Plumbers and heating fitters who run steel pipe need a hand tool that parts the pipe squarely and leaves no chips in it. The pipe is held in a vice or already stands in a run, so the tool has to go on from the side. One person tightens it and swings it round the pipe, again and again, until the end drops off. We want a heavy-duty pipe cutter for the larger domestic and light commercial sizes.

It lives in a van and works in rain, grit and cutting oil. Parts that wear must be changeable on site with ordinary hand tools. The setting must not slacken while the tool is swung. We shall sell a second handle, 250 mm long, for hard pulls; the tool must accept it, and the joint is open.

We are a hand-tool maker with machining, pressing, plastics moulding, heat treatment and finishing in house. Regular suppliers provide forgings, castings, extrusions, springs, bearings and fasteners.

| Need | Target or limit |
|---|---|
| Yearly volume | 5,000 |
| Pipe | Steel to EN 10255, 1 1/4 to 3 inch (42.4 to 88.9 mm outside), walls to 5 mm |
| Cutting thrust at 6 N m on the handle | at least 2 kN |
| Full hand force: 10 N m tightening, 190 N swinging pull on either handle | no permanent set |
| First groove meets itself | within 0.5 mm |
| Room to swing, from the pipe's centre | 420 mm at most |
| Mass | 3.2 kg at most |
| Works cost | about 75 dollars |

The designer's answer:

**What the hand puts into the tool**

There are two load cases. Tightening gives thrust, and swinging bends whatever the hand pulls on. I start with a single-start M14 x 1.5 feed screw. Its lead angle is 2.1 degrees, far below the friction angle, so the thrust can't back it off. With greased friction of 0.13, thread and tip together take about 1.7 N m per kN. That gives 3.5 kN from 6 N m and 5.9 kN from 10 N m, so I design everything in the thrust path for 6 kN.

**One wheel and a cradle**

A rolling wheel parts pipe without making chips. Three or four wheels would cut with a short swing, but each has to track in the same groove, and each is a hardened, ground wearing part to pay for. The pipe is free all round, so one wheel is enough. Opposite it I put two plain rollers, which centre the pipe on the screw's axis, hold the tool square and press down the ridge that the wheel raises.

The roller spacing settles the range. With 24 mm rollers on 57 mm centres, a 3 inch pipe touches 30 degrees either side of the axis, which is a steady cradle. On 1 1/4 inch pipe the angle is 59 degrees, and each roller carries 6000 / (2 x 0.513) = 5.85 kN. Centres of 64 mm would raise that to about 11 kN. Closer rollers would take smaller pipe but hold large pipe less well, and small pipe isn't asked for.

The rollers must move in a straight line. A hinged jaw would be simpler to cast, but over 42.4 to 88.9 mm it would swing the cradle away from the point opposite the wheel. So the wheel sits in the hook of a C-frame and the rollers in a slide, which the screw pushes along a rail on the frame's back. From wheel edge to roller line I need 38.2 mm on the smallest pipe and 93.2 mm on the largest. The slide gives 31.2 to 101.2 mm, a stroke of 70 mm. That leaves 7 mm for cutting through the smallest pipe. Fully open, a 3 inch pipe passes sideways between wheel and outer roller with almost 4 mm to spare.

**The C that carries the thrust**

The frame's back stands clear of the pipe, so 6 kN bends it. I give it an I-section: a web 7 mm thick behind the pipe, with a rim inside and a round bead outside, 44 mm deep. Its tightest place is the throat of the hook, where the depth falls to 34 mm. There the lever is 58 mm and the second moment about 46,000 mm4, so 6000 x 58 x 17 / 46,000 is about 130 MPa. Even half as much again for the curve leaves room below the 320 MPa yield of EN-GJS-500-7 ductile iron. Cast aluminium would save mass, but it would have little margin here and would give the rail and thread a soft surface.

At 5,000 a year a sand casting gives the hook, wheel pocket, back and screw boss in one piece. A forging would need costly dies and the pocket cut from solid, which the cost aim rules out. The casting is parted on its mid-plane, with draft and round edges; only the fits are machined.

**Keeping the groove closed**

If the slide rolls on its rail, the pipe tilts against the wheel and the cut becomes a spiral. I make the rail 28 mm wide, with 0.06 mm of play in width and only 0.04 mm in height. That allows 0.09 degrees. Over the circumference of a 3 inch pipe it is 0.42 mm if all the play is taken up one way, and 0.29 mm on 2 inch. A height play of 0.06 mm would be easier to make, but it would allow 0.63 mm on 3 inch pipe, beyond the 0.5 mm asked for. The wheel has 0.2 mm of end play because it keeps the track; the rollers float with 0.7 mm.

The slide is ductile iron too, sand cast with its roller gap cored. Its T-slot is milled first and locates the later cuts.

**The screw is also the lever**

The hand swings the tool by the T-handle, so the screw bends where it leaves the boss. On 3 inch pipe that arm is 194 mm, and 190 x 194 / 176 gives 209 MPa in the thread's root. The screw is 42CrMo4 bar, quenched and tempered, good for about 750 MPa. The thread is rolled and runs right through the boss mouth, so no shoulder or relief lies at the worst place. A longer screw would ease the pull but use up the swinging room.

The screw's 12 mm tip turns in a T-slot in the slide, pushing on its floor and drawing the slide back by its rear wall. The tip passes through the tapped boss, so no separate retaining piece is needed. At 6 kN the 95 mm2 face bears at 63 MPa on greased iron.

The handle is glass-filled nylon, moulded onto a knurl and through a cross hole. A loose cross-bar would be cheap but would rattle and slip.

The second handle screws into a boss on the hook, again M14 x 1.5. With 190 N at 250 mm its root sees about 270 MPa. M10 would see about 890 MPa and bend.

**Parts that wear**

The wheel is O1 tool steel and the rollers are 100Cr6, both turned, hardened and ground. All three run on one pattern of 8 mm pin, cold headed and case hardened. The pin's bending stress is about 470 MPa at wheel and rollers alike; a 6 mm pin would reach about 1,100 MPa and pass the core's yield of about 640. Flats on the head stop the pin turning, so the castings don't wear.

A bought DIN 7993 ring holds each pin. It closes into a deep groove as the pin is tapped through and springs out into a countersink at the far side, so a punch and hammer change a wheel. An M6 x 10 cap screw in the rail is the closing stop.

**Putting it together**

Rollers, pins and rings go into the slide first. The slide is held above a notch in the rail's flanges, the screw with its moulded handle is run in under it, and the slide drops over the tip and through the notch. Backing the screw off draws it onto the flanges. The stop screw then keeps it from reaching the notch again. Last come the wheel and its pin. Taking the stop screw out reverses it all.

**Check against the brief**

- Pipe range and side entry: met. The wheel's edge stands 8.5 mm proud of its hub and a little more of the hood, enough for a 5 mm wall. Pipe under about 38 mm isn't gripped.
- Thrust: met, 3.5 kN from 6 N m against 2 kN asked, and about 2.4 kN with poor grease at 0.2 friction.
- Setting holds: met against the thrust, by the lead angle. Not met against the hand: at 3.5 kN about 4.2 N m slackens the screw, which 190 N gives 22 mm off its axis. It needs a lock or drag, which isn't in the model yet.
- Full hand force: to be tested. The frame's throat, the pins, the screw and the second handle's thread root hold by calculation; a proof load has to confirm them, the slide, the threaded bosses and the grip.
- First groove: not met at worst, and to be tested. I expect about 0.2 mm, and the full guide play gives 0.42 mm on 3 inch pipe. That holds only while the rail's play in height is 0.04 mm at most; slides and frames may have to be paired by gauge for it. The wheel's 0.2 mm of end play brings the worst case to 0.62 mm, before the pins' play and any skew of their holes, which is still to be measured. End play, pin fit and guide play must be tightened until the sum is within 0.5 mm.
- Swinging room: met, 377 mm of 420 mm on 3 inch pipe.
- Mass: estimated at 2.8 kg, to be weighed.
- Wear parts changed on site: to be tested; I estimate 200 to 300 N to drive a ring out.
- Second handle: accepted by the M14 x 1.5 boss.
- Rain, grit and oil: not shown. The rollers are bare steel and the guide has no wiper; protection for both must be worked out, then tried in wet grit.
- Works cost: not costed; quotes and machining times must be set against the 75 dollars. Two sand castings, one pin for three places and bought rings serve it.

Some weak spots stay open. The close guide must be kept clean. The slide's machined roof is 5 mm thick, and the iron round the two threads is only 3.5 to 4.3 mm at their mouths; both still need a stress sum at full hand force. About 1 mm is left between the slide's heel and the cast rim when fully open, so that place needs a gauge and some fettling. The wheel pin's head stands 2 mm proud of the hood. Square cut edges beside it could cut a hand that grips the hook, so its slot is no longer than the head needs, and the slot's edge is broken by about 0.5 mm after milling, at the price of a short extra pass. And 1.5 mm a turn means some 37 turns from the smallest pipe to the largest.

design.py (build123d, millimetres) builds the pieces and their assembly, and ends with product, the parts list, where each made piece names the folder of its shop programs. Its other words: bodies: what moves as one, the first standing still; joins: how the copies of a body hold; joints: a tree, each at 0 in the pose drawn; after: joints that move first; holds_by: the pair that keeps a setting, or hand, or load; flexible: thin and springy; stops: copies that meet at the end of a range; loops: pins that close a linkage; order: each copy with the way it comes from, and how far; show: about six seconds of the product at work; stands: false if it is held, hung or bolted down; mounted: what a wall, door or bench holds; comes_out: pulls right out; along: threaded on before the wire is fixed; prop: only held or worked on; yearly: how many are made in a year; spec: the ratings, loads, sizes and flows of such a product; turn: leaves its place by turning; aside: pushed off its place meanwhile.

FILE: design.py
"""Heavy-duty steel pipe cutter for 1 1/4 to 3 inch pipe, hung on a 2 inch pipe."""

import math
from itertools import accumulate, pairwise

from build123d import *


# Frame and slide share one origin, the pipe's centre: x along the feed screw, y along the pipe, z toward the open side.
PIPE_D, PIPE_WALL, PIPE_L, PIPE_OUT = 60.3, 2, 280, 63  # outside diameter to EN 10255, DN 50
DRAFT, BREAK = 1.5, 0.5

# Wheel, rollers and their pins
BORE, PIN_PLAY, SIDE_PLAY = 8, 0.05, 0.1
WHEEL_D, HUB_D, HUB_W = 34, 17, 18  # hub
BLADE_T, BLADE_LAND, BEVEL_H, BLADE_FILLET = 4, 0.2, 6.5, 1.5
ROLLER_D, ROLLER_W, ROLLER_Z = 24, 20, 28.5
WHEEL_X = -(PIPE_D + WHEEL_D) / 2
ROLLER_X = math.sqrt(((PIPE_D + ROLLER_D) / 2) ** 2 - ROLLER_Z**2)
WHEEL, ROLLERS = [(WHEEL_X, 0)], [(ROLLER_X, ROLLER_Z), (ROLLER_X, -ROLLER_Z)]
HEAD_L, HEAD_W, HEAD_H, HEAD_RIM, HEAD_PLAY = 14, 9.2, 4, 2.5, 0.3
SEAT_Y, MOUTH = 15, 0.7  # floor of the head's slot, and the chamfer that squeezes the ring into the hole
RING_WIRE, RING_GAP = 0.8, 3  # ring DIN 7993 B8: it springs out into a countersink behind the far cheek
GROOVE_D, GROOVE_W = 6.3, 1  # deep enough to take the whole ring, so that the pin is punched out and tapped home
RING_AT, PIN_L = 2 * SEAT_Y + 0.6, 2 * SEAT_Y + 3
PAD_D, ROLLER_PAD_D = 15, 13  # machined faces beside wheel and rollers
ROLLER_PLAY = 0.35  # at each end: the rollers float on their pins, and the wheel alone keeps the track
WHEEL_PAD_Y, ROLLER_PAD_Y = HUB_W / 2 + SIDE_PLAY, ROLLER_W / 2 + ROLLER_PLAY
PAD_MOUTH = 0.5  # the ring springs open beside wheel and roller, and this chamfer in each pad closes it again

# Frame's back, from hook to boss: inner edge, outer edge, and half thickness of rim, web and bead
BACK = [
    ((-48, -12), (-82, -16), 8, 7, 6),
    ((-47.5, -25), (-88, -37), 10, 7, 8),
    ((-45, -35), (-76, -55), 10, 6, 9),
    ((-39, -44), (-59, -72), 9, 5, 9),
    ((-29, -48.5), (-39, -85), 8, 4, 9),
    ((-14, -49), (-16, -91), 8, 3.5, 9),
    ((12, -49), (12, -93), 8, 3.5, 9),
    ((46, -49), (46, -93), 8, 3.5, 9),
    ((80, -49), (82, -91.5), 9, 3.5, 9),
    ((103, -48.5), (114, -87), 10, 3.5, 9),
    ((115, -47), (141, -78), 10, 3.5, 9),
    ((122.5, -41), (160, -61), 10, 4, 9),
    ((125.5, -31), (168, -37), 9.5, 4.5, 9),
    ((126, -18), (169, -19), 9, 5, 9),
    ((126.5, -3), (169, -3), 8, 5, 9),
]
RIM_W, SECTIONS, BLEND, EDGE_R = 9, 30, 5, 3
# Frame's hook, from the hood to the second-handle boss: x, bottom, top, width
HOOK = [(-37, -24, 25, 34), (-49, -26, 25, 34), (-61, -28, 23.5, 33), (-73, -31, 14, 27), (-86, -32, 0.5, 20), (-99, -30, -15, 11)]
HOOD_X, HOOD_CROWN, POCKET_R, POCKET_W = -38.5, 200, 18.5, 21
AUX_X, AUX_Z, AUX_L, AUX_END_D, AUX_D, AUX_BLEND = -104, -23.5, 43, 21, 28, 8
AUX_TAP, AUX_DRILL = 21, 27  # a second handle screws in here, with the feed screw's thread
BOSS_X, BOSS_L, BOSS_END_D, BOSS_D = 124, 64, 22.5, 27
BOSS_END = BOSS_X + BOSS_L  # the boss is tapped right through, and carries the screw up to its mouth

# Guide: the slide's T-slot on the frame's rail; the play comes off the rail
WAY_Z, WAY_W, WAY_H, WAY_NECK = -47, 28, 9, 20
WAY_PLAY, WAY_RISE = 0.03, 0.02  # at each side, and above and below: the play in height lets the slide roll, and the cut spiral
RAIL_Y, RAIL_TOP, RAIL_UNDER = WAY_W / 2 - WAY_PLAY, WAY_Z - WAY_RISE, WAY_Z - WAY_H + WAY_RISE
RAIL_FROM, RAIL_TO = -27, 112  # the rail's top runs unbroken between these
HAUNCH = [(8.5, -60), (0, -66)]  # from the rail down into the web
RAIL_BEVEL = 1.5
RAMP_L, RAMP = 2, 25  # lead-in on each end of the rail's flanges

# Slide
SLIDE_X, CHEEK_Y, NOSE_R, SWEEP_R, NOTCH_X, TOE_ANGLE = 82, 17, 10, 60, 27, 155
EYE_D, EYE_Y = 19, 18.5
FOOT_X, TOE_TOP, HEEL_TOP, FOOT_BOTTOM, FOOT_Y, FOOT_R = 6, -43, -39, -63, 20, 4.5
LIP_GAP, LIP_GAP_W, LIP_GAP_R = (45, 66), WAY_W + 2, 4.5
HOLLOW = [(-4, -42), (70, -42), (71, -51), (96, -51), (96, -10), (62, -10), (62, 12), (45, 26), (45, 46), (12, 46), (-4, 0)]
HOLLOW_Y, HOLLOW_R = 11, 2
SOCKET_X, SOCKET_BOSS_D, SOCKET_BOSS_L = 84, 32, 22
SOCKET_L, END_PLAY, TIP_PLAY = 12, 0.5, 0.25  # the screw's tip lies in a T-slot that is open toward the rail, and is greased from there

# Travel from the 2 inch setting. With the stop screw out, the slide goes on to FIT_AT and lifts off both rail and screw.
OPEN, CLOSE, FIT_AT, FIT_PLAY, LIFT = BOSS_X - SOCKET_X, 30, 47, 1.5, 18
FLANGES = [(LIP_GAP[0] - FIT_AT + FIT_PLAY, LIP_GAP[1] - FIT_AT - FIT_PLAY), (SLIDE_X - FIT_AT + FIT_PLAY, RAIL_TO)]  # the notch between lets the rear lips in
STOP_X, STOP_D, STOP_PITCH, STOP_L, STOP_TAP, STOP_DRILL = -17, 6, 1, 10, 12, 15  # ISO 4762 M6 x 10 in the rail: the closing stop
STOP_HEAD_D, STOP_HEAD_H, STOP_KEY = 10, 6, 5
STOP_SEAT_R = STOP_HEAD_D / 2 + 0.25  # a seat in the slide's nose takes the stop's head
STOP_SEAT_X, NOSE_TOP = STOP_X + CLOSE + STOP_HEAD_D / 2 - STOP_SEAT_R, WAY_Z + STOP_HEAD_H + 1

# Feed screw, measured from its tip, and handle
SHANK_D, LEAD = 13, 1
SCREW_D, PITCH = 14, 1.5  # M14 x 1.5 - 6g, rolled up from the bar with no shoulder or relief
TIP_D, TIP_L, NECK_D, THREAD_FROM = 12, 5.5, 7, SOCKET_L + 1
TIP_X = SOCKET_X - SOCKET_L
THREAD_TO = BOSS_END + FIT_AT - TIP_X
HANDLE_X, HANDLE_L, HANDLE_D, HANDLE_END_D, HANDLE_CROWN, HANDLE_TURN = 350, 88, 20, 14, 120, -25
HANDLE_FLOOR, HANDLE_CORE_D, CORE_FLOOR, CORE_DRAFT = 6, 10.5, 9, 0.6
KNURL_L, KEY_D = 12, 4  # the handle is moulded onto the knurled end, and runs through a cross hole
KEY_AT = HANDLE_X - TIP_X
SCREW_L = KEY_AT + HANDLE_FLOOR

TILT, PIPE_HEIGHT = 40, 260.2
POSE = Pos(0, 0, PIPE_HEIGHT) * Rot(0, TILT, 0)
ALONG_X, ALONG_Y = Rot(0, 90, 0), Rot(-90, 0, 0)
IN_HANDLE = Pos(-KEY_AT, 0, 0) * ALONG_X  # where the screw lies in the handle


def back_sections():
    """I-sections at even steps round the C: a rim at the inner edge, a web, and a round bead at the outer edge."""
    run = [0, *accumulate(math.dist(a[0], b[0]) + math.dist(a[1], b[1]) for a, b in pairwise(BACK))]
    tracks = zip(*[(Vector(*inner, rim), Vector(*inner, web), Vector(*outer, bead)) for inner, outer, rim, web, bead in BACK])
    tracks = [Edge.make_spline(list(track), parameters=run).geom_adaptor() for track in tracks]
    sections, lean = [], math.tan(math.radians(DRAFT))
    for step in range(SECTIONS + 1):
        (x0, z0, rim), (_, _, web), (x1, z1, bead) = [Vector(track.Value(run[-1] * step / SECTIONS)) for track in tracks]
        across = Vector(x1 - x0, 0, z1 - z0)
        depth = across.length
        flank = [(0, 0), (0.1 * RIM_W, 0.7 * rim), (0.45 * RIM_W, rim), (RIM_W, 0.6 * rim + 0.4 * web), ((depth + RIM_W) / 2 - bead, web),
                 (depth - 1.8 * bead, 0.3 * bead + 0.7 * web), (depth - bead, bead), (depth - 0.3 * bead, 0.7 * bead), (depth, 0)]
        with BuildSketch(Plane((x0, 0, z0), x_dir=across, z_dir=across.cross(Vector(0, 1, 0)))) as section:
            with BuildLine():
                add(Edge.make_spline([Vector(p) for p in flank], [Vector(lean, 1) * 6, Vector(lean, -1) * 7], parameters=list(range(9)), scale=False))
                mirror(about=Plane.XZ)
            make_face()
        sections.append(section.sketch)
    return sections


def frame_casting():
    with BuildPart() as hook:
        for x, bottom, top, width in HOOK:
            with BuildSketch(Plane.YZ.offset(x)), Locations((0, (bottom + top) / 2)):
                SlotOverall(top - bottom, width, rotation=90)
        loft()
        with Locations((HOOD_X - HOOD_CROWN, 0, 0)):  # the hood's face is crowned for draft
            Cylinder(HOOD_CROWN, HOOD_CROWN, rotation=(0, 0, 180), mode=Mode.INTERSECT)
        fillet(hook.faces().sort_by(Axis.X)[-1].edges(), EDGE_R / 2)
    with BuildPart() as casting:
        loft(back_sections())
        with BuildSketch(Plane((BOSS_X, 0, 0))) as boss:  # screw boss, faced to length once it is blended into the arm
            with BuildLine():
                barrel = ThreePointArc((-BLEND, BOSS_END_D / 2), (BOSS_L / 2, BOSS_D / 2), (BOSS_L, BOSS_END_D / 2))
                Polyline(barrel @ 1, (BOSS_L, 0), (-BLEND, 0), barrel @ 0)
            make_face()
            fillet(boss.vertices().group_by(Axis.X)[-1].sort_by(Axis.Y)[-1], EDGE_R / 2)
        revolve(axis=Axis.X)
        fillet(casting.edges(Select.NEW), BLEND)
        with Locations((BOSS_X, 0, 0)):
            Box(2 * BLEND, BOSS_D, 1.5 * BOSS_D, align=(Align.MAX, Align.CENTER, Align.CENTER), mode=Mode.SUBTRACT)
        fillet(casting.edges(Select.NEW), EDGE_R / 2)
        add(hook)
        fillet(casting.edges(Select.NEW), BLEND)
        with BuildSketch(Plane((AUX_X, 0, AUX_Z))) as aux:  # second-handle boss
            with BuildLine():
                cone = Line((0, AUX_END_D / 2), (AUX_L * 0.6, AUX_D / 2))
                Spline(cone @ 1, (AUX_L, 0), tangents=(cone % 1, (0, -1)))
                Polyline((AUX_L, 0), (0, 0), cone @ 0)
            make_face()
            fillet(aux.vertices().group_by(Axis.X)[0].sort_by(Axis.Y)[-1], EDGE_R / 2)
        revolve(axis=Axis((0, 0, AUX_Z), (1, 0, 0)))
        fillet(casting.edges(Select.NEW), AUX_BLEND)
    return casting.part


def wheel_pocket(mouth=HOOD_X + 1):
    """The cored room for the wheel, open toward the slide."""
    with BuildPart() as pocket:
        with BuildSketch(Plane.YZ.offset(WHEEL_X)):
            SlotOverall(2 * POCKET_R, POCKET_W, rotation=90)
        extrude(amount=mouth - WHEEL_X)
        with BuildSketch(Plane.YZ.offset(WHEEL_X)):
            SlotOverall(2 * POCKET_R, POCKET_W, rotation=90)
            split(bisect_by=Plane.XZ)
        revolve(axis=Axis((WHEEL_X, 0, 0), (0, 1, 0)), revolution_arc=180)
    return pocket.part


def pads(places, face_y, wall_y, d=PAD_D):
    """Round pads on both walls of a cored gap."""
    with BuildPart() as part:
        with BuildSketch(Plane.XZ.offset(face_y)), Locations(*places):
            Circle(d / 2)
        extrude(amount=wall_y + 1 - face_y, taper=-DRAFT)
        mirror(about=Plane.XZ)
    return part.part


def pin_seats(places, pad_y):
    """What is cut for a pin: the reamed hole with its chamfers, a slot that keeps the head from turning, and a countersink for the ring."""
    with BuildPart() as seats:
        with BuildSketch(Plane.XZ), Locations(*places):
            Circle(BORE / 2)
        extrude(amount=SEAT_Y, both=True)
        with BuildSketch(Plane.XZ.offset(SEAT_Y)), Locations(*places):
            Circle(BORE / 2 + MOUTH)
        extrude(amount=-2 * MOUTH, taper=45)
        for side in 1, -1:
            with BuildSketch(Plane.XZ.offset(side * pad_y)), Locations(*places):
                Circle(BORE / 2 + PAD_MOUTH)
            extrude(amount=side * 2 * PAD_MOUTH, taper=45)
        with BuildSketch(Plane.XZ.offset(SEAT_Y)), Locations(*places):
            SlotOverall(HEAD_L + HEAD_PLAY, HEAD_W + HEAD_PLAY)
        extrude(amount=HEAD_H)
        with BuildSketch(Plane.XZ.offset(-SEAT_Y)), Locations(*places):
            Circle(BORE / 2)
        extrude(amount=-HEAD_H, taper=-45)
    return seats.part


def rail():
    """A spine from end to end, with two lengths of flange for the slide's lips."""
    with BuildPart() as part:
        for start, end in FLANGES:
            with Locations(((start + end) / 2, 0, WAY_Z - WAY_H / 2)):
                Box(end - start - 2 * RAMP_L, 2 * RAIL_Y, RAIL_TOP - RAIL_UNDER)
        extrude(part.faces().filter_by(Plane.YZ), amount=RAMP_L, taper=RAMP)
        with BuildSketch(Plane.YZ.offset(RAIL_FROM)), Locations((RAIL_Y, RAIL_TOP), (-RAIL_Y, RAIL_TOP)):  # bevel along both top edges
            RegularPolygon(RAIL_BEVEL, 4)
        extrude(amount=RAIL_TO - RAIL_FROM, mode=Mode.SUBTRACT)
        with BuildSketch(Plane.YZ.offset(RAIL_FROM)):
            Polygon(*HAUNCH[::-1], (HAUNCH[0][0], RAIL_TOP), (0, RAIL_TOP), align=None)
            mirror(about=Plane.YZ)
        extrude(amount=RAIL_TO - RAIL_FROM)
    return part.part


def make_frame():
    with BuildPart() as frame:
        add(frame_casting())
        add(wheel_pocket(), mode=Mode.SUBTRACT)
        add(pads(WHEEL, WHEEL_PAD_Y, POCKET_W / 2))
        add(pin_seats(WHEEL, WHEEL_PAD_Y), mode=Mode.SUBTRACT)
        for out in -BREAK, 2 * BREAK:  # a 45 degree cut breaks the edge of the head's slot on the hood's side
            with BuildSketch(Plane.XZ.offset(HOOK[0][3] / 2 - BREAK + out)), Locations(*WHEEL):
                SlotOverall(HEAD_L + HEAD_PLAY + 2 * out, HEAD_W + HEAD_PLAY + 2 * out)
        loft(mode=Mode.SUBTRACT)
        add(rail())
        with Locations((STOP_X, 0, RAIL_TOP)):
            CounterBoreHole((STOP_D - STOP_PITCH) / 2, STOP_D / 2, STOP_TAP, STOP_DRILL)
        with Locations(Plane.YZ.offset(BOSS_END)):
            CounterSinkHole(SCREW_D / 2, SCREW_D / 2 + BREAK, BOSS_L, 90)
        with Locations(Plane((AUX_X, 0, AUX_Z), z_dir=(-1, 0, 0))):
            CounterBoreHole((SCREW_D - PITCH) / 2, SCREW_D / 2, AUX_TAP, AUX_DRILL)
            CounterSinkHole(SCREW_D / 2, SCREW_D / 2 + BREAK, AUX_TAP, 90)
    return frame.part


def drafted(sketch, half_width, edge_r):
    """A side view drawn out to both sides of the parting, with draft and round edges."""
    with BuildPart() as part:
        extrude(sketch, amount=half_width, both=True, taper=DRAFT)
        ends = part.edges().group_by(Axis.Y)
        fillet(ends[0] + ends[-1], edge_r)
    return part.part


def slide_casting():
    outer, inner = map(Vector, ROLLERS)
    sweep_x = SLIDE_X - SWEEP_R
    sweep = Vector(sweep_x, ROLLER_Z - math.sqrt((SWEEP_R - NOSE_R) ** 2 - (ROLLER_X - sweep_x) ** 2))
    crown = outer + (outer - sweep).normalized() * NOSE_R
    throat = outer + (Vector(NOTCH_X, 0) - outer).normalized() * NOSE_R
    with BuildSketch(Plane.XZ) as cheek:
        with BuildLine():
            edge = Line((SLIDE_X, WAY_Z - WAY_H), (SLIDE_X, sweep.Y))
            for point in crown, throat, (throat.X, -throat.Y), inner + Vector(NOSE_R, 0).rotate(Axis.Z, TOE_ANGLE):
                edge = TangentArc(edge @ 1, point, tangent=edge % 1)
            toe = PolarLine(edge @ 1, (edge @ 1).Y - WAY_Z + WAY_H, TOE_ANGLE + 90, length_mode=LengthMode.VERTICAL)
            Line(toe @ 1, (SLIDE_X, WAY_Z - WAY_H))
        make_face()
    with BuildSketch(Plane.XZ) as foot:
        Polygon((FOOT_X, FOOT_BOTTOM), (SLIDE_X, FOOT_BOTTOM), (SLIDE_X, HEEL_TOP), (FOOT_X, TOE_TOP), align=None)
        fillet(foot.vertices().group_by(Axis.X)[0], FOOT_R + 1)
    with BuildSketch(Plane.XZ) as eyes, Locations(*ROLLERS):
        Circle(EYE_D / 2)
    with BuildPart() as casting:
        with BuildSketch(Plane.YZ.offset(SOCKET_X)):
            Circle(SOCKET_BOSS_D / 2)
        extrude(amount=-SOCKET_BOSS_L)
        fillet(casting.edges().sort_by(Axis.X)[-1], EDGE_R + 1)
        add(drafted(cheek.sketch, CHEEK_Y, EDGE_R))
        fillet(casting.edges(Select.NEW), EDGE_R)
        add([drafted(foot.sketch, FOOT_Y, FOOT_R), drafted(eyes.sketch, EYE_Y, 1)])
    return casting.part


def slide_hollow():
    """The cored room between the cheeks."""
    with BuildSketch(Plane.XZ) as side:
        Polygon(*HOLLOW, align=None)
        fillet(side.vertices(), 2 * HOLLOW_R)
    return drafted(side.sketch, HOLLOW_Y, HOLLOW_R)


def make_slide():
    with BuildPart() as slide:
        add(slide_casting())
        add(slide_hollow(), mode=Mode.SUBTRACT)
        add(pads(ROLLERS, ROLLER_PAD_Y, HOLLOW_Y, ROLLER_PAD_D))
        add(pin_seats(ROLLERS, ROLLER_PAD_Y), mode=Mode.SUBTRACT)
        with BuildSketch(Plane.YZ), Locations((0, WAY_Z)):  # T-slot
            Rectangle(WAY_W, WAY_H, align=(Align.CENTER, Align.MAX))
            Rectangle(WAY_NECK, WAY_Z - FOOT_BOTTOM + 1, align=(Align.CENTER, Align.MAX))
        extrude(amount=SOCKET_X, mode=Mode.SUBTRACT)
        with BuildSketch(Plane.XY.offset(WAY_Z - WAY_H + BREAK)), Locations((sum(LIP_GAP) / 2, 0)):
            RectangleRounded(LIP_GAP[1] - LIP_GAP[0], LIP_GAP_W, LIP_GAP_R)
        extrude(amount=-WAY_H, mode=Mode.SUBTRACT)
        with BuildSketch(Plane.XY.offset(WAY_Z)):  # the nose clears the frame's throat, and seats on the stop
            with Locations((FOOT_X, 0)):
                Circle(WAY_NECK / 2)
            with Locations((STOP_SEAT_X, 0)):
                Circle(STOP_SEAT_R)
        extrude(amount=NOSE_TOP - WAY_Z, mode=Mode.SUBTRACT)
        for d, length in (TIP_D, TIP_L + END_PLAY), (NECK_D, SOCKET_L):  # T-slot for the screw's tip and neck
            with BuildSketch(Plane.YZ.offset(TIP_X)):
                SlotCenterPoint((0, -LIFT / 2), (0, 0), d + 2 * TIP_PLAY)
            extrude(amount=length, mode=Mode.SUBTRACT)
    return slide.part


def make_cutting_wheel():
    with BuildPart() as wheel:
        with BuildSketch(Plane.XZ) as half:
            Polygon((BORE / 2, 0), (WHEEL_D / 2, 0), (WHEEL_D / 2, BLADE_LAND / 2), (WHEEL_D / 2 - BEVEL_H, BLADE_T / 2), (HUB_D / 2, BLADE_T / 2),
                    (HUB_D / 2, HUB_W / 2), (BORE / 2, HUB_W / 2), align=None)
            fillet(half.vertices().sort_by_distance((HUB_D / 2, BLADE_T / 2))[0], BLADE_FILLET)
            chamfer(half.vertices().group_by(Axis.Y)[-1], BREAK)
            mirror(about=Plane.XZ)
        revolve(axis=Axis.Z)
    return wheel.part


def make_roller():
    with BuildPart() as roller:
        Cylinder(ROLLER_D / 2, ROLLER_W)
        Hole(BORE / 2)
        chamfer(roller.edges().filter_by(GeomType.CIRCLE), BREAK)
    return roller.part


def make_pin():
    """The head's underside lies on z = 0, and the shank points to +z."""
    with BuildPart() as pin:
        with BuildSketch(Plane.XZ):
            with BuildLine():
                dome = TangentArc((0, -HEAD_H), (HEAD_L / 2 + BREAK, -HEAD_RIM), tangent=(1, 0))
                Polyline(dome @ 1, (HEAD_L / 2 + BREAK, 0), (0, 0), dome @ 0)
            make_face()
        revolve(axis=Axis.Z)
        with BuildSketch():
            SlotOverall(HEAD_L, HEAD_W)
        extrude(amount=-HEAD_H, mode=Mode.INTERSECT)
        Cylinder((BORE - PIN_PLAY) / 2, PIN_L, align=(Align.CENTER, Align.CENTER, Align.MIN))
        fillet(pin.edges().sort_by_distance((0, 0, 0))[0], BREAK)
        chamfer(pin.edges().sort_by(Axis.Z)[-1], BREAK)
        with BuildSketch(Plane.XZ), Locations((BORE / 2, RING_AT)):
            RectangleRounded(BORE - GROOVE_D, GROOVE_W, GROOVE_W / 5)
        revolve(axis=Axis.Z, mode=Mode.SUBTRACT)
    return pin.part


def make_feed_screw():
    """The tip's face lies on z = 0."""
    with BuildPart() as screw:
        with BuildSketch(Plane.XZ):
            Polygon((0, 0), (TIP_D / 2 - BREAK, 0), (TIP_D / 2, BREAK), (TIP_D / 2, TIP_L), (NECK_D / 2, TIP_L), (NECK_D / 2, THREAD_FROM), (TIP_D / 2, THREAD_FROM),
                    (SCREW_D / 2, THREAD_FROM + LEAD), (SCREW_D / 2, THREAD_TO), (SHANK_D / 2, THREAD_TO), (SHANK_D / 2, SCREW_L - LEAD), (SHANK_D / 2 - LEAD, SCREW_L),
                    (0, SCREW_L), align=None)
        revolve(axis=Axis.Z)
        with Locations(Plane.YZ * Pos(0, KEY_AT)):
            Hole(KEY_D / 2)
    return screw.part


def handle_barrel():
    with BuildPart() as barrel:
        with BuildSketch(Plane.XZ) as half:
            Polygon((0, -HANDLE_L / 2), (HANDLE_END_D / 2, -HANDLE_L / 2), (HANDLE_D / 2, 0), (HANDLE_END_D / 2, HANDLE_L / 2), (0, HANDLE_L / 2), align=None)
            fillet(half.vertices().group_by(Axis.X)[1], 1)
            fillet(half.vertices().sort_by(Axis.X)[-1], HANDLE_CROWN)
        revolve(axis=Axis.Z)
    return barrel.part


def handle_core():
    """What is cored from one end, to even the wall."""
    with BuildPart() as core:
        with BuildSketch(Plane.XY.offset(HANDLE_L / 2)):
            Circle(HANDLE_CORE_D / 2)
        extrude(amount=CORE_FLOOR - HANDLE_L / 2, taper=CORE_DRAFT)
        fillet(core.edges().group_by(Axis.Z)[0], BREAK)
    return core.part


def make_handle():
    with BuildPart() as handle:
        add(handle_barrel())
        add([IN_HANDLE * make_feed_screw(), handle_core(), handle_core().mirror(Plane.XY)], mode=Mode.SUBTRACT)
    return handle.part


def make_pipe():
    with BuildPart() as pipe:
        with BuildSketch():
            Circle(PIPE_D / 2)
            Circle(PIPE_D / 2 - PIPE_WALL, mode=Mode.SUBTRACT)
        extrude(amount=PIPE_L)
    return pipe.part


def make_snap_ring():
    gap = math.degrees(2 * math.asin(RING_GAP / BORE))
    with BuildPart() as ring:
        Torus(BORE / 2, RING_WIRE / 2, major_angle=360 - gap, rotation=(0, 0, gap / 2))
    return ring.part

def make_stop_screw():
    with BuildPart() as screw:
        Cylinder(STOP_D / 2, STOP_L, align=(Align.CENTER, Align.CENTER, Align.MAX))
        Cylinder(STOP_HEAD_D / 2, STOP_HEAD_H, align=(Align.CENTER, Align.CENTER, Align.MIN))
        with BuildSketch(Plane.XY.offset(STOP_HEAD_H)):
            RegularPolygon(STOP_KEY / 2, 6, major_radius=False)
        extrude(amount=-STOP_HEAD_H / 2, mode=Mode.SUBTRACT)
    return screw.part


def at(x, y, z):
    return list((POSE * Pos(x, y, z)).position)


def way(x, y, z):
    return list(Vector(x, y, z).rotate(Axis.Y, TILT))

def pinned(n):
    """The ring goes into the pin's groove, and the two are tapped home together."""
    return [{"group": f"pin {n}", "steps": [{"put": [f"Pin-{n}"]}, {"put": [f"Snap ring-{n}"], "from": [0, 1, 0], "travel": 10}]},
            {"put": [f"@pin {n}"], "from": [0, -1, 0], "travel": 40}]


def swung(angle):
    """The tool swung round the pipe, with wheel and rollers rolling on it."""
    return {"swing.turn": angle, "wheel": angle * PIPE_D / WHEEL_D, "outer roller": angle * PIPE_D / ROLLER_D, "inner roller": angle * PIPE_D / ROLLER_D}


if __name__ == "__main__":
    roller, pin, ring = make_roller(), make_pin(), make_snap_ring()
    axles = [POSE * Pos(x, 0, z) * ALONG_Y for x, z in WHEEL + ROLLERS]
    grip = POSE * Pos(HANDLE_X, 0, 0) * Rot(HANDLE_TURN, 0, 0)
    assembly = Compound(children=[
        POSE * make_frame(),  # Frame-1
        POSE * make_slide(),  # Slide-1
        axles[0] * make_cutting_wheel(),  # Cutting wheel-1
        *[axle * roller for axle in axles[1:]],  # Roller
        *[axle * Pos(0, 0, -SEAT_Y) * pin for axle in axles],  # Pin
        *[axle * Pos(0, 0, RING_AT - SEAT_Y) * ring for axle in axles],  # Snap ring
        POSE * Pos(STOP_X, 0, RAIL_TOP) * make_stop_screw(),  # Stop screw-1
        grip * IN_HANDLE * make_feed_screw(),  # Feed screw-1
        grip * make_handle(),  # Handle-1
        POSE * Pos(0, -PIPE_OUT, 0) * ALONG_Y * make_pipe(),  # Pipe-1
    ])

TURNS = 360 / PITCH  # degrees of the handle to a millimetre of feed
OFF_PIPE = {"swing.slide": -PIPE_OUT - 2 * FOOT_Y}
ON_SLIDE = ["Slide-1", "Roller-1", "Roller-2", "Pin-2", "Pin-3", "Snap ring-2", "Snap ring-3"]
product = {
    "name": "Heavy-duty steel pipe cutter",
    "yearly": 5000,
    "pieces": {
        "Frame": {"folder": "frame", "material": "ductile iron", "finish": "#d8101c paint",  # both castings are EN-GJS-500-7, powder coated
                  "threads": [{"male": False, "d": SCREW_D, "pitch": PITCH, "from": [BOSS_X, 0, 0], "to": [BOSS_END, 0, 0]},
                              {"male": False, "d": STOP_D, "pitch": STOP_PITCH, "from": [STOP_X, 0, RAIL_TOP], "to": [STOP_X, 0, RAIL_TOP - STOP_TAP]}]},
        "Slide": {"folder": "slide", "material": "ductile iron", "finish": "#d8101c paint"},
        "Cutting wheel": {"folder": "cutting_wheel", "material": "tool steel O1", "finish": "blackened steel"},
        "Roller": {"folder": "roller", "material": "bearing steel 100Cr6", "finish": "ground steel"},
        "Pin": {"folder": "pin", "material": "case-hardening steel 16MnCr5", "finish": "blackened steel"},
        "Feed screw": {"folder": "feed_screw", "material": "alloy steel 42CrMo4", "finish": "zinc steel",  # the bar comes quenched and tempered to 30 HRC
                       "threads": [{"male": True, "d": SCREW_D, "pitch": PITCH, "from": [0, 0, THREAD_FROM], "to": [0, 0, THREAD_TO]}]},
        "Handle": {"folder": "handle", "material": "PA6-GF30", "finish": "#2c2c32 plastic"},
        "Pipe": {"bought": "steel pipe 60.3 x 2, the work", "material": "mild steel S235", "finish": "steel", "prop": True},
        "Snap ring": {"bought": "round wire snap ring DIN 7993 B8, in a bore 8, wire 0.8", "material": "spring steel", "finish": "steel, oiled", "grams": 0.09, "flexible": True},
        "Stop screw": {"bought": f"ISO4762 M{STOP_D}x{STOP_L}"},
    },
    "bodies": {
        "pipe": ["Pipe-1"],
        "frame": ["Frame-1", "Pin-1", "Snap ring-1", "Stop screw-1"],
        "slide": ["Slide-1", "Pin-2", "Pin-3", "Snap ring-2", "Snap ring-3"],
        "screw": ["Feed screw-1", "Handle-1"],
        "wheel": ["Cutting wheel-1"],
        "outer roller": ["Roller-1"],
        "inner roller": ["Roller-2"],
    },
    "joins": [["Handle-1", "Feed screw-1", "overmould"], *[[f"Snap ring-{n}", f"Pin-{n}", "snap"] for n in (1, 2, 3)]],
    "joints": [
        {"name": "swing", "type": "turn-slide", "on": "pipe", "moves": "frame", "at": at(0, 0, 0), "axis": [0, 1, 0],
         "range": {"slide": [OFF_PIPE["swing.slide"], 0], "turn": [-360, 360]}, "comes_out": True, "holds_by": "hand"},
        {"name": "feed", "type": "screw", "on": "frame", "moves": "screw", "at": at(BOSS_X, 0, 0), "axis": way(-1, 0, 0), "pitch": PITCH,
         "range": [-OPEN * TURNS, CLOSE * TURNS], "after": OFF_PIPE},
        {"name": "slide", "type": "slide", "on": "frame", "moves": "slide", "at": at(ROLLER_X, 0, WAY_Z), "axis": way(-1, 0, 0), "range": [-OPEN, CLOSE]},
        {"name": "wheel", "type": "hinge", "on": "frame", "moves": "wheel", "at": at(WHEEL_X, 0, 0), "axis": [0, 1, 0]},
        {"name": "outer roller", "type": "hinge", "on": "slide", "moves": "outer roller", "at": at(ROLLER_X, 0, ROLLER_Z), "axis": [0, 1, 0]},
        {"name": "inner roller", "type": "hinge", "on": "slide", "moves": "inner roller", "at": at(ROLLER_X, 0, -ROLLER_Z), "axis": [0, 1, 0]},
    ],
    "loops": [{"between": ["slide", "screw"], "at": at(TIP_X + TIP_L, 0, 0), "axis": way(1, 0, 0), "type": "slot", "along": way(0, 0, 1)}],  # the tip has END_PLAY in the slide
    "stops": [{"joint": "feed", "at": -OPEN * TURNS, "between": ["Slide-1", "Frame-1"]}, {"joint": "feed", "at": CLOSE * TURNS, "between": ["Slide-1", "Stop screw-1"]}],
    "order": [
        {"put": ["Frame-1"]},
        {"group": "slide", "steps": [{"put": ["Slide-1"]}, {"put": ["Roller-1", "Roller-2"], "from": way(-1, 0, 0), "travel": 45}, *pinned(2), *pinned(3)]},
        {"put": ["@slide"], "path": [way(-FIT_AT, 0, 0), way(0, 0, LIFT), way(LIFT, 0, 0), way(0, 0, 80)]},
        {"group": "screw", "steps": [{"put": ["Feed screw-1"]}, {"put": ["Handle-1"], "from": way(1, 0, 0), "travel": 25}]},  # moulded on
        # The slide is run along to the notch and lifted, the screw is run in under it, the slide drops over the tip, and the screw draws it back onto the rail
        {"put": ["@screw"], "from": way(1, 0, 0), "travel": 125, "aside": dict.fromkeys(ON_SLIDE, way(-FIT_AT, 0, LIFT))},
        {"put": ["Stop screw-1"], "from": way(0, 0, 1), "travel": 90},
        {"put": ["Cutting wheel-1"], "path": [way(30, 0, 0), [0, -50, 0]]},
        *pinned(1),
        {"put": ["Pipe-1"], "from": [0, 1, 0], "travel": 90},
    ],
    "show": [{"move": {"feed": -4 * 360}, "seconds": 1.2}, {"move": {"feed": 0}, "seconds": 1.5}, {"move": swung(-250), "seconds": 2}, {"move": swung(0), "seconds": 2}],
    "spec": {
        "work": [{"drive": "feed", "by": "hand", "out": "slide", "travel": OPEN + CLOSE, "newtons": 2000}],
        # A hand's full force on the handle, with the thrust and the swinging force that follow from it
        "loads": [{"on": "Cutting wheel-1", "newtons": 6000, "way": way(-1, 0, 0), "at": at(-PIPE_D / 2, 0, 0)},
                  {"joint": "feed", "newton_metres": 10},
                  {"on": "Handle-1", "newtons": 190, "way": way(0, 0, 1), "at": at(HANDLE_X, 0, 0)}],
        "mates": [["Frame-1", f"M{SCREW_D}x{PITCH}"]],
    },
    "stands": False,
    "mounted": ["Pipe-1"],  # in a vice
}
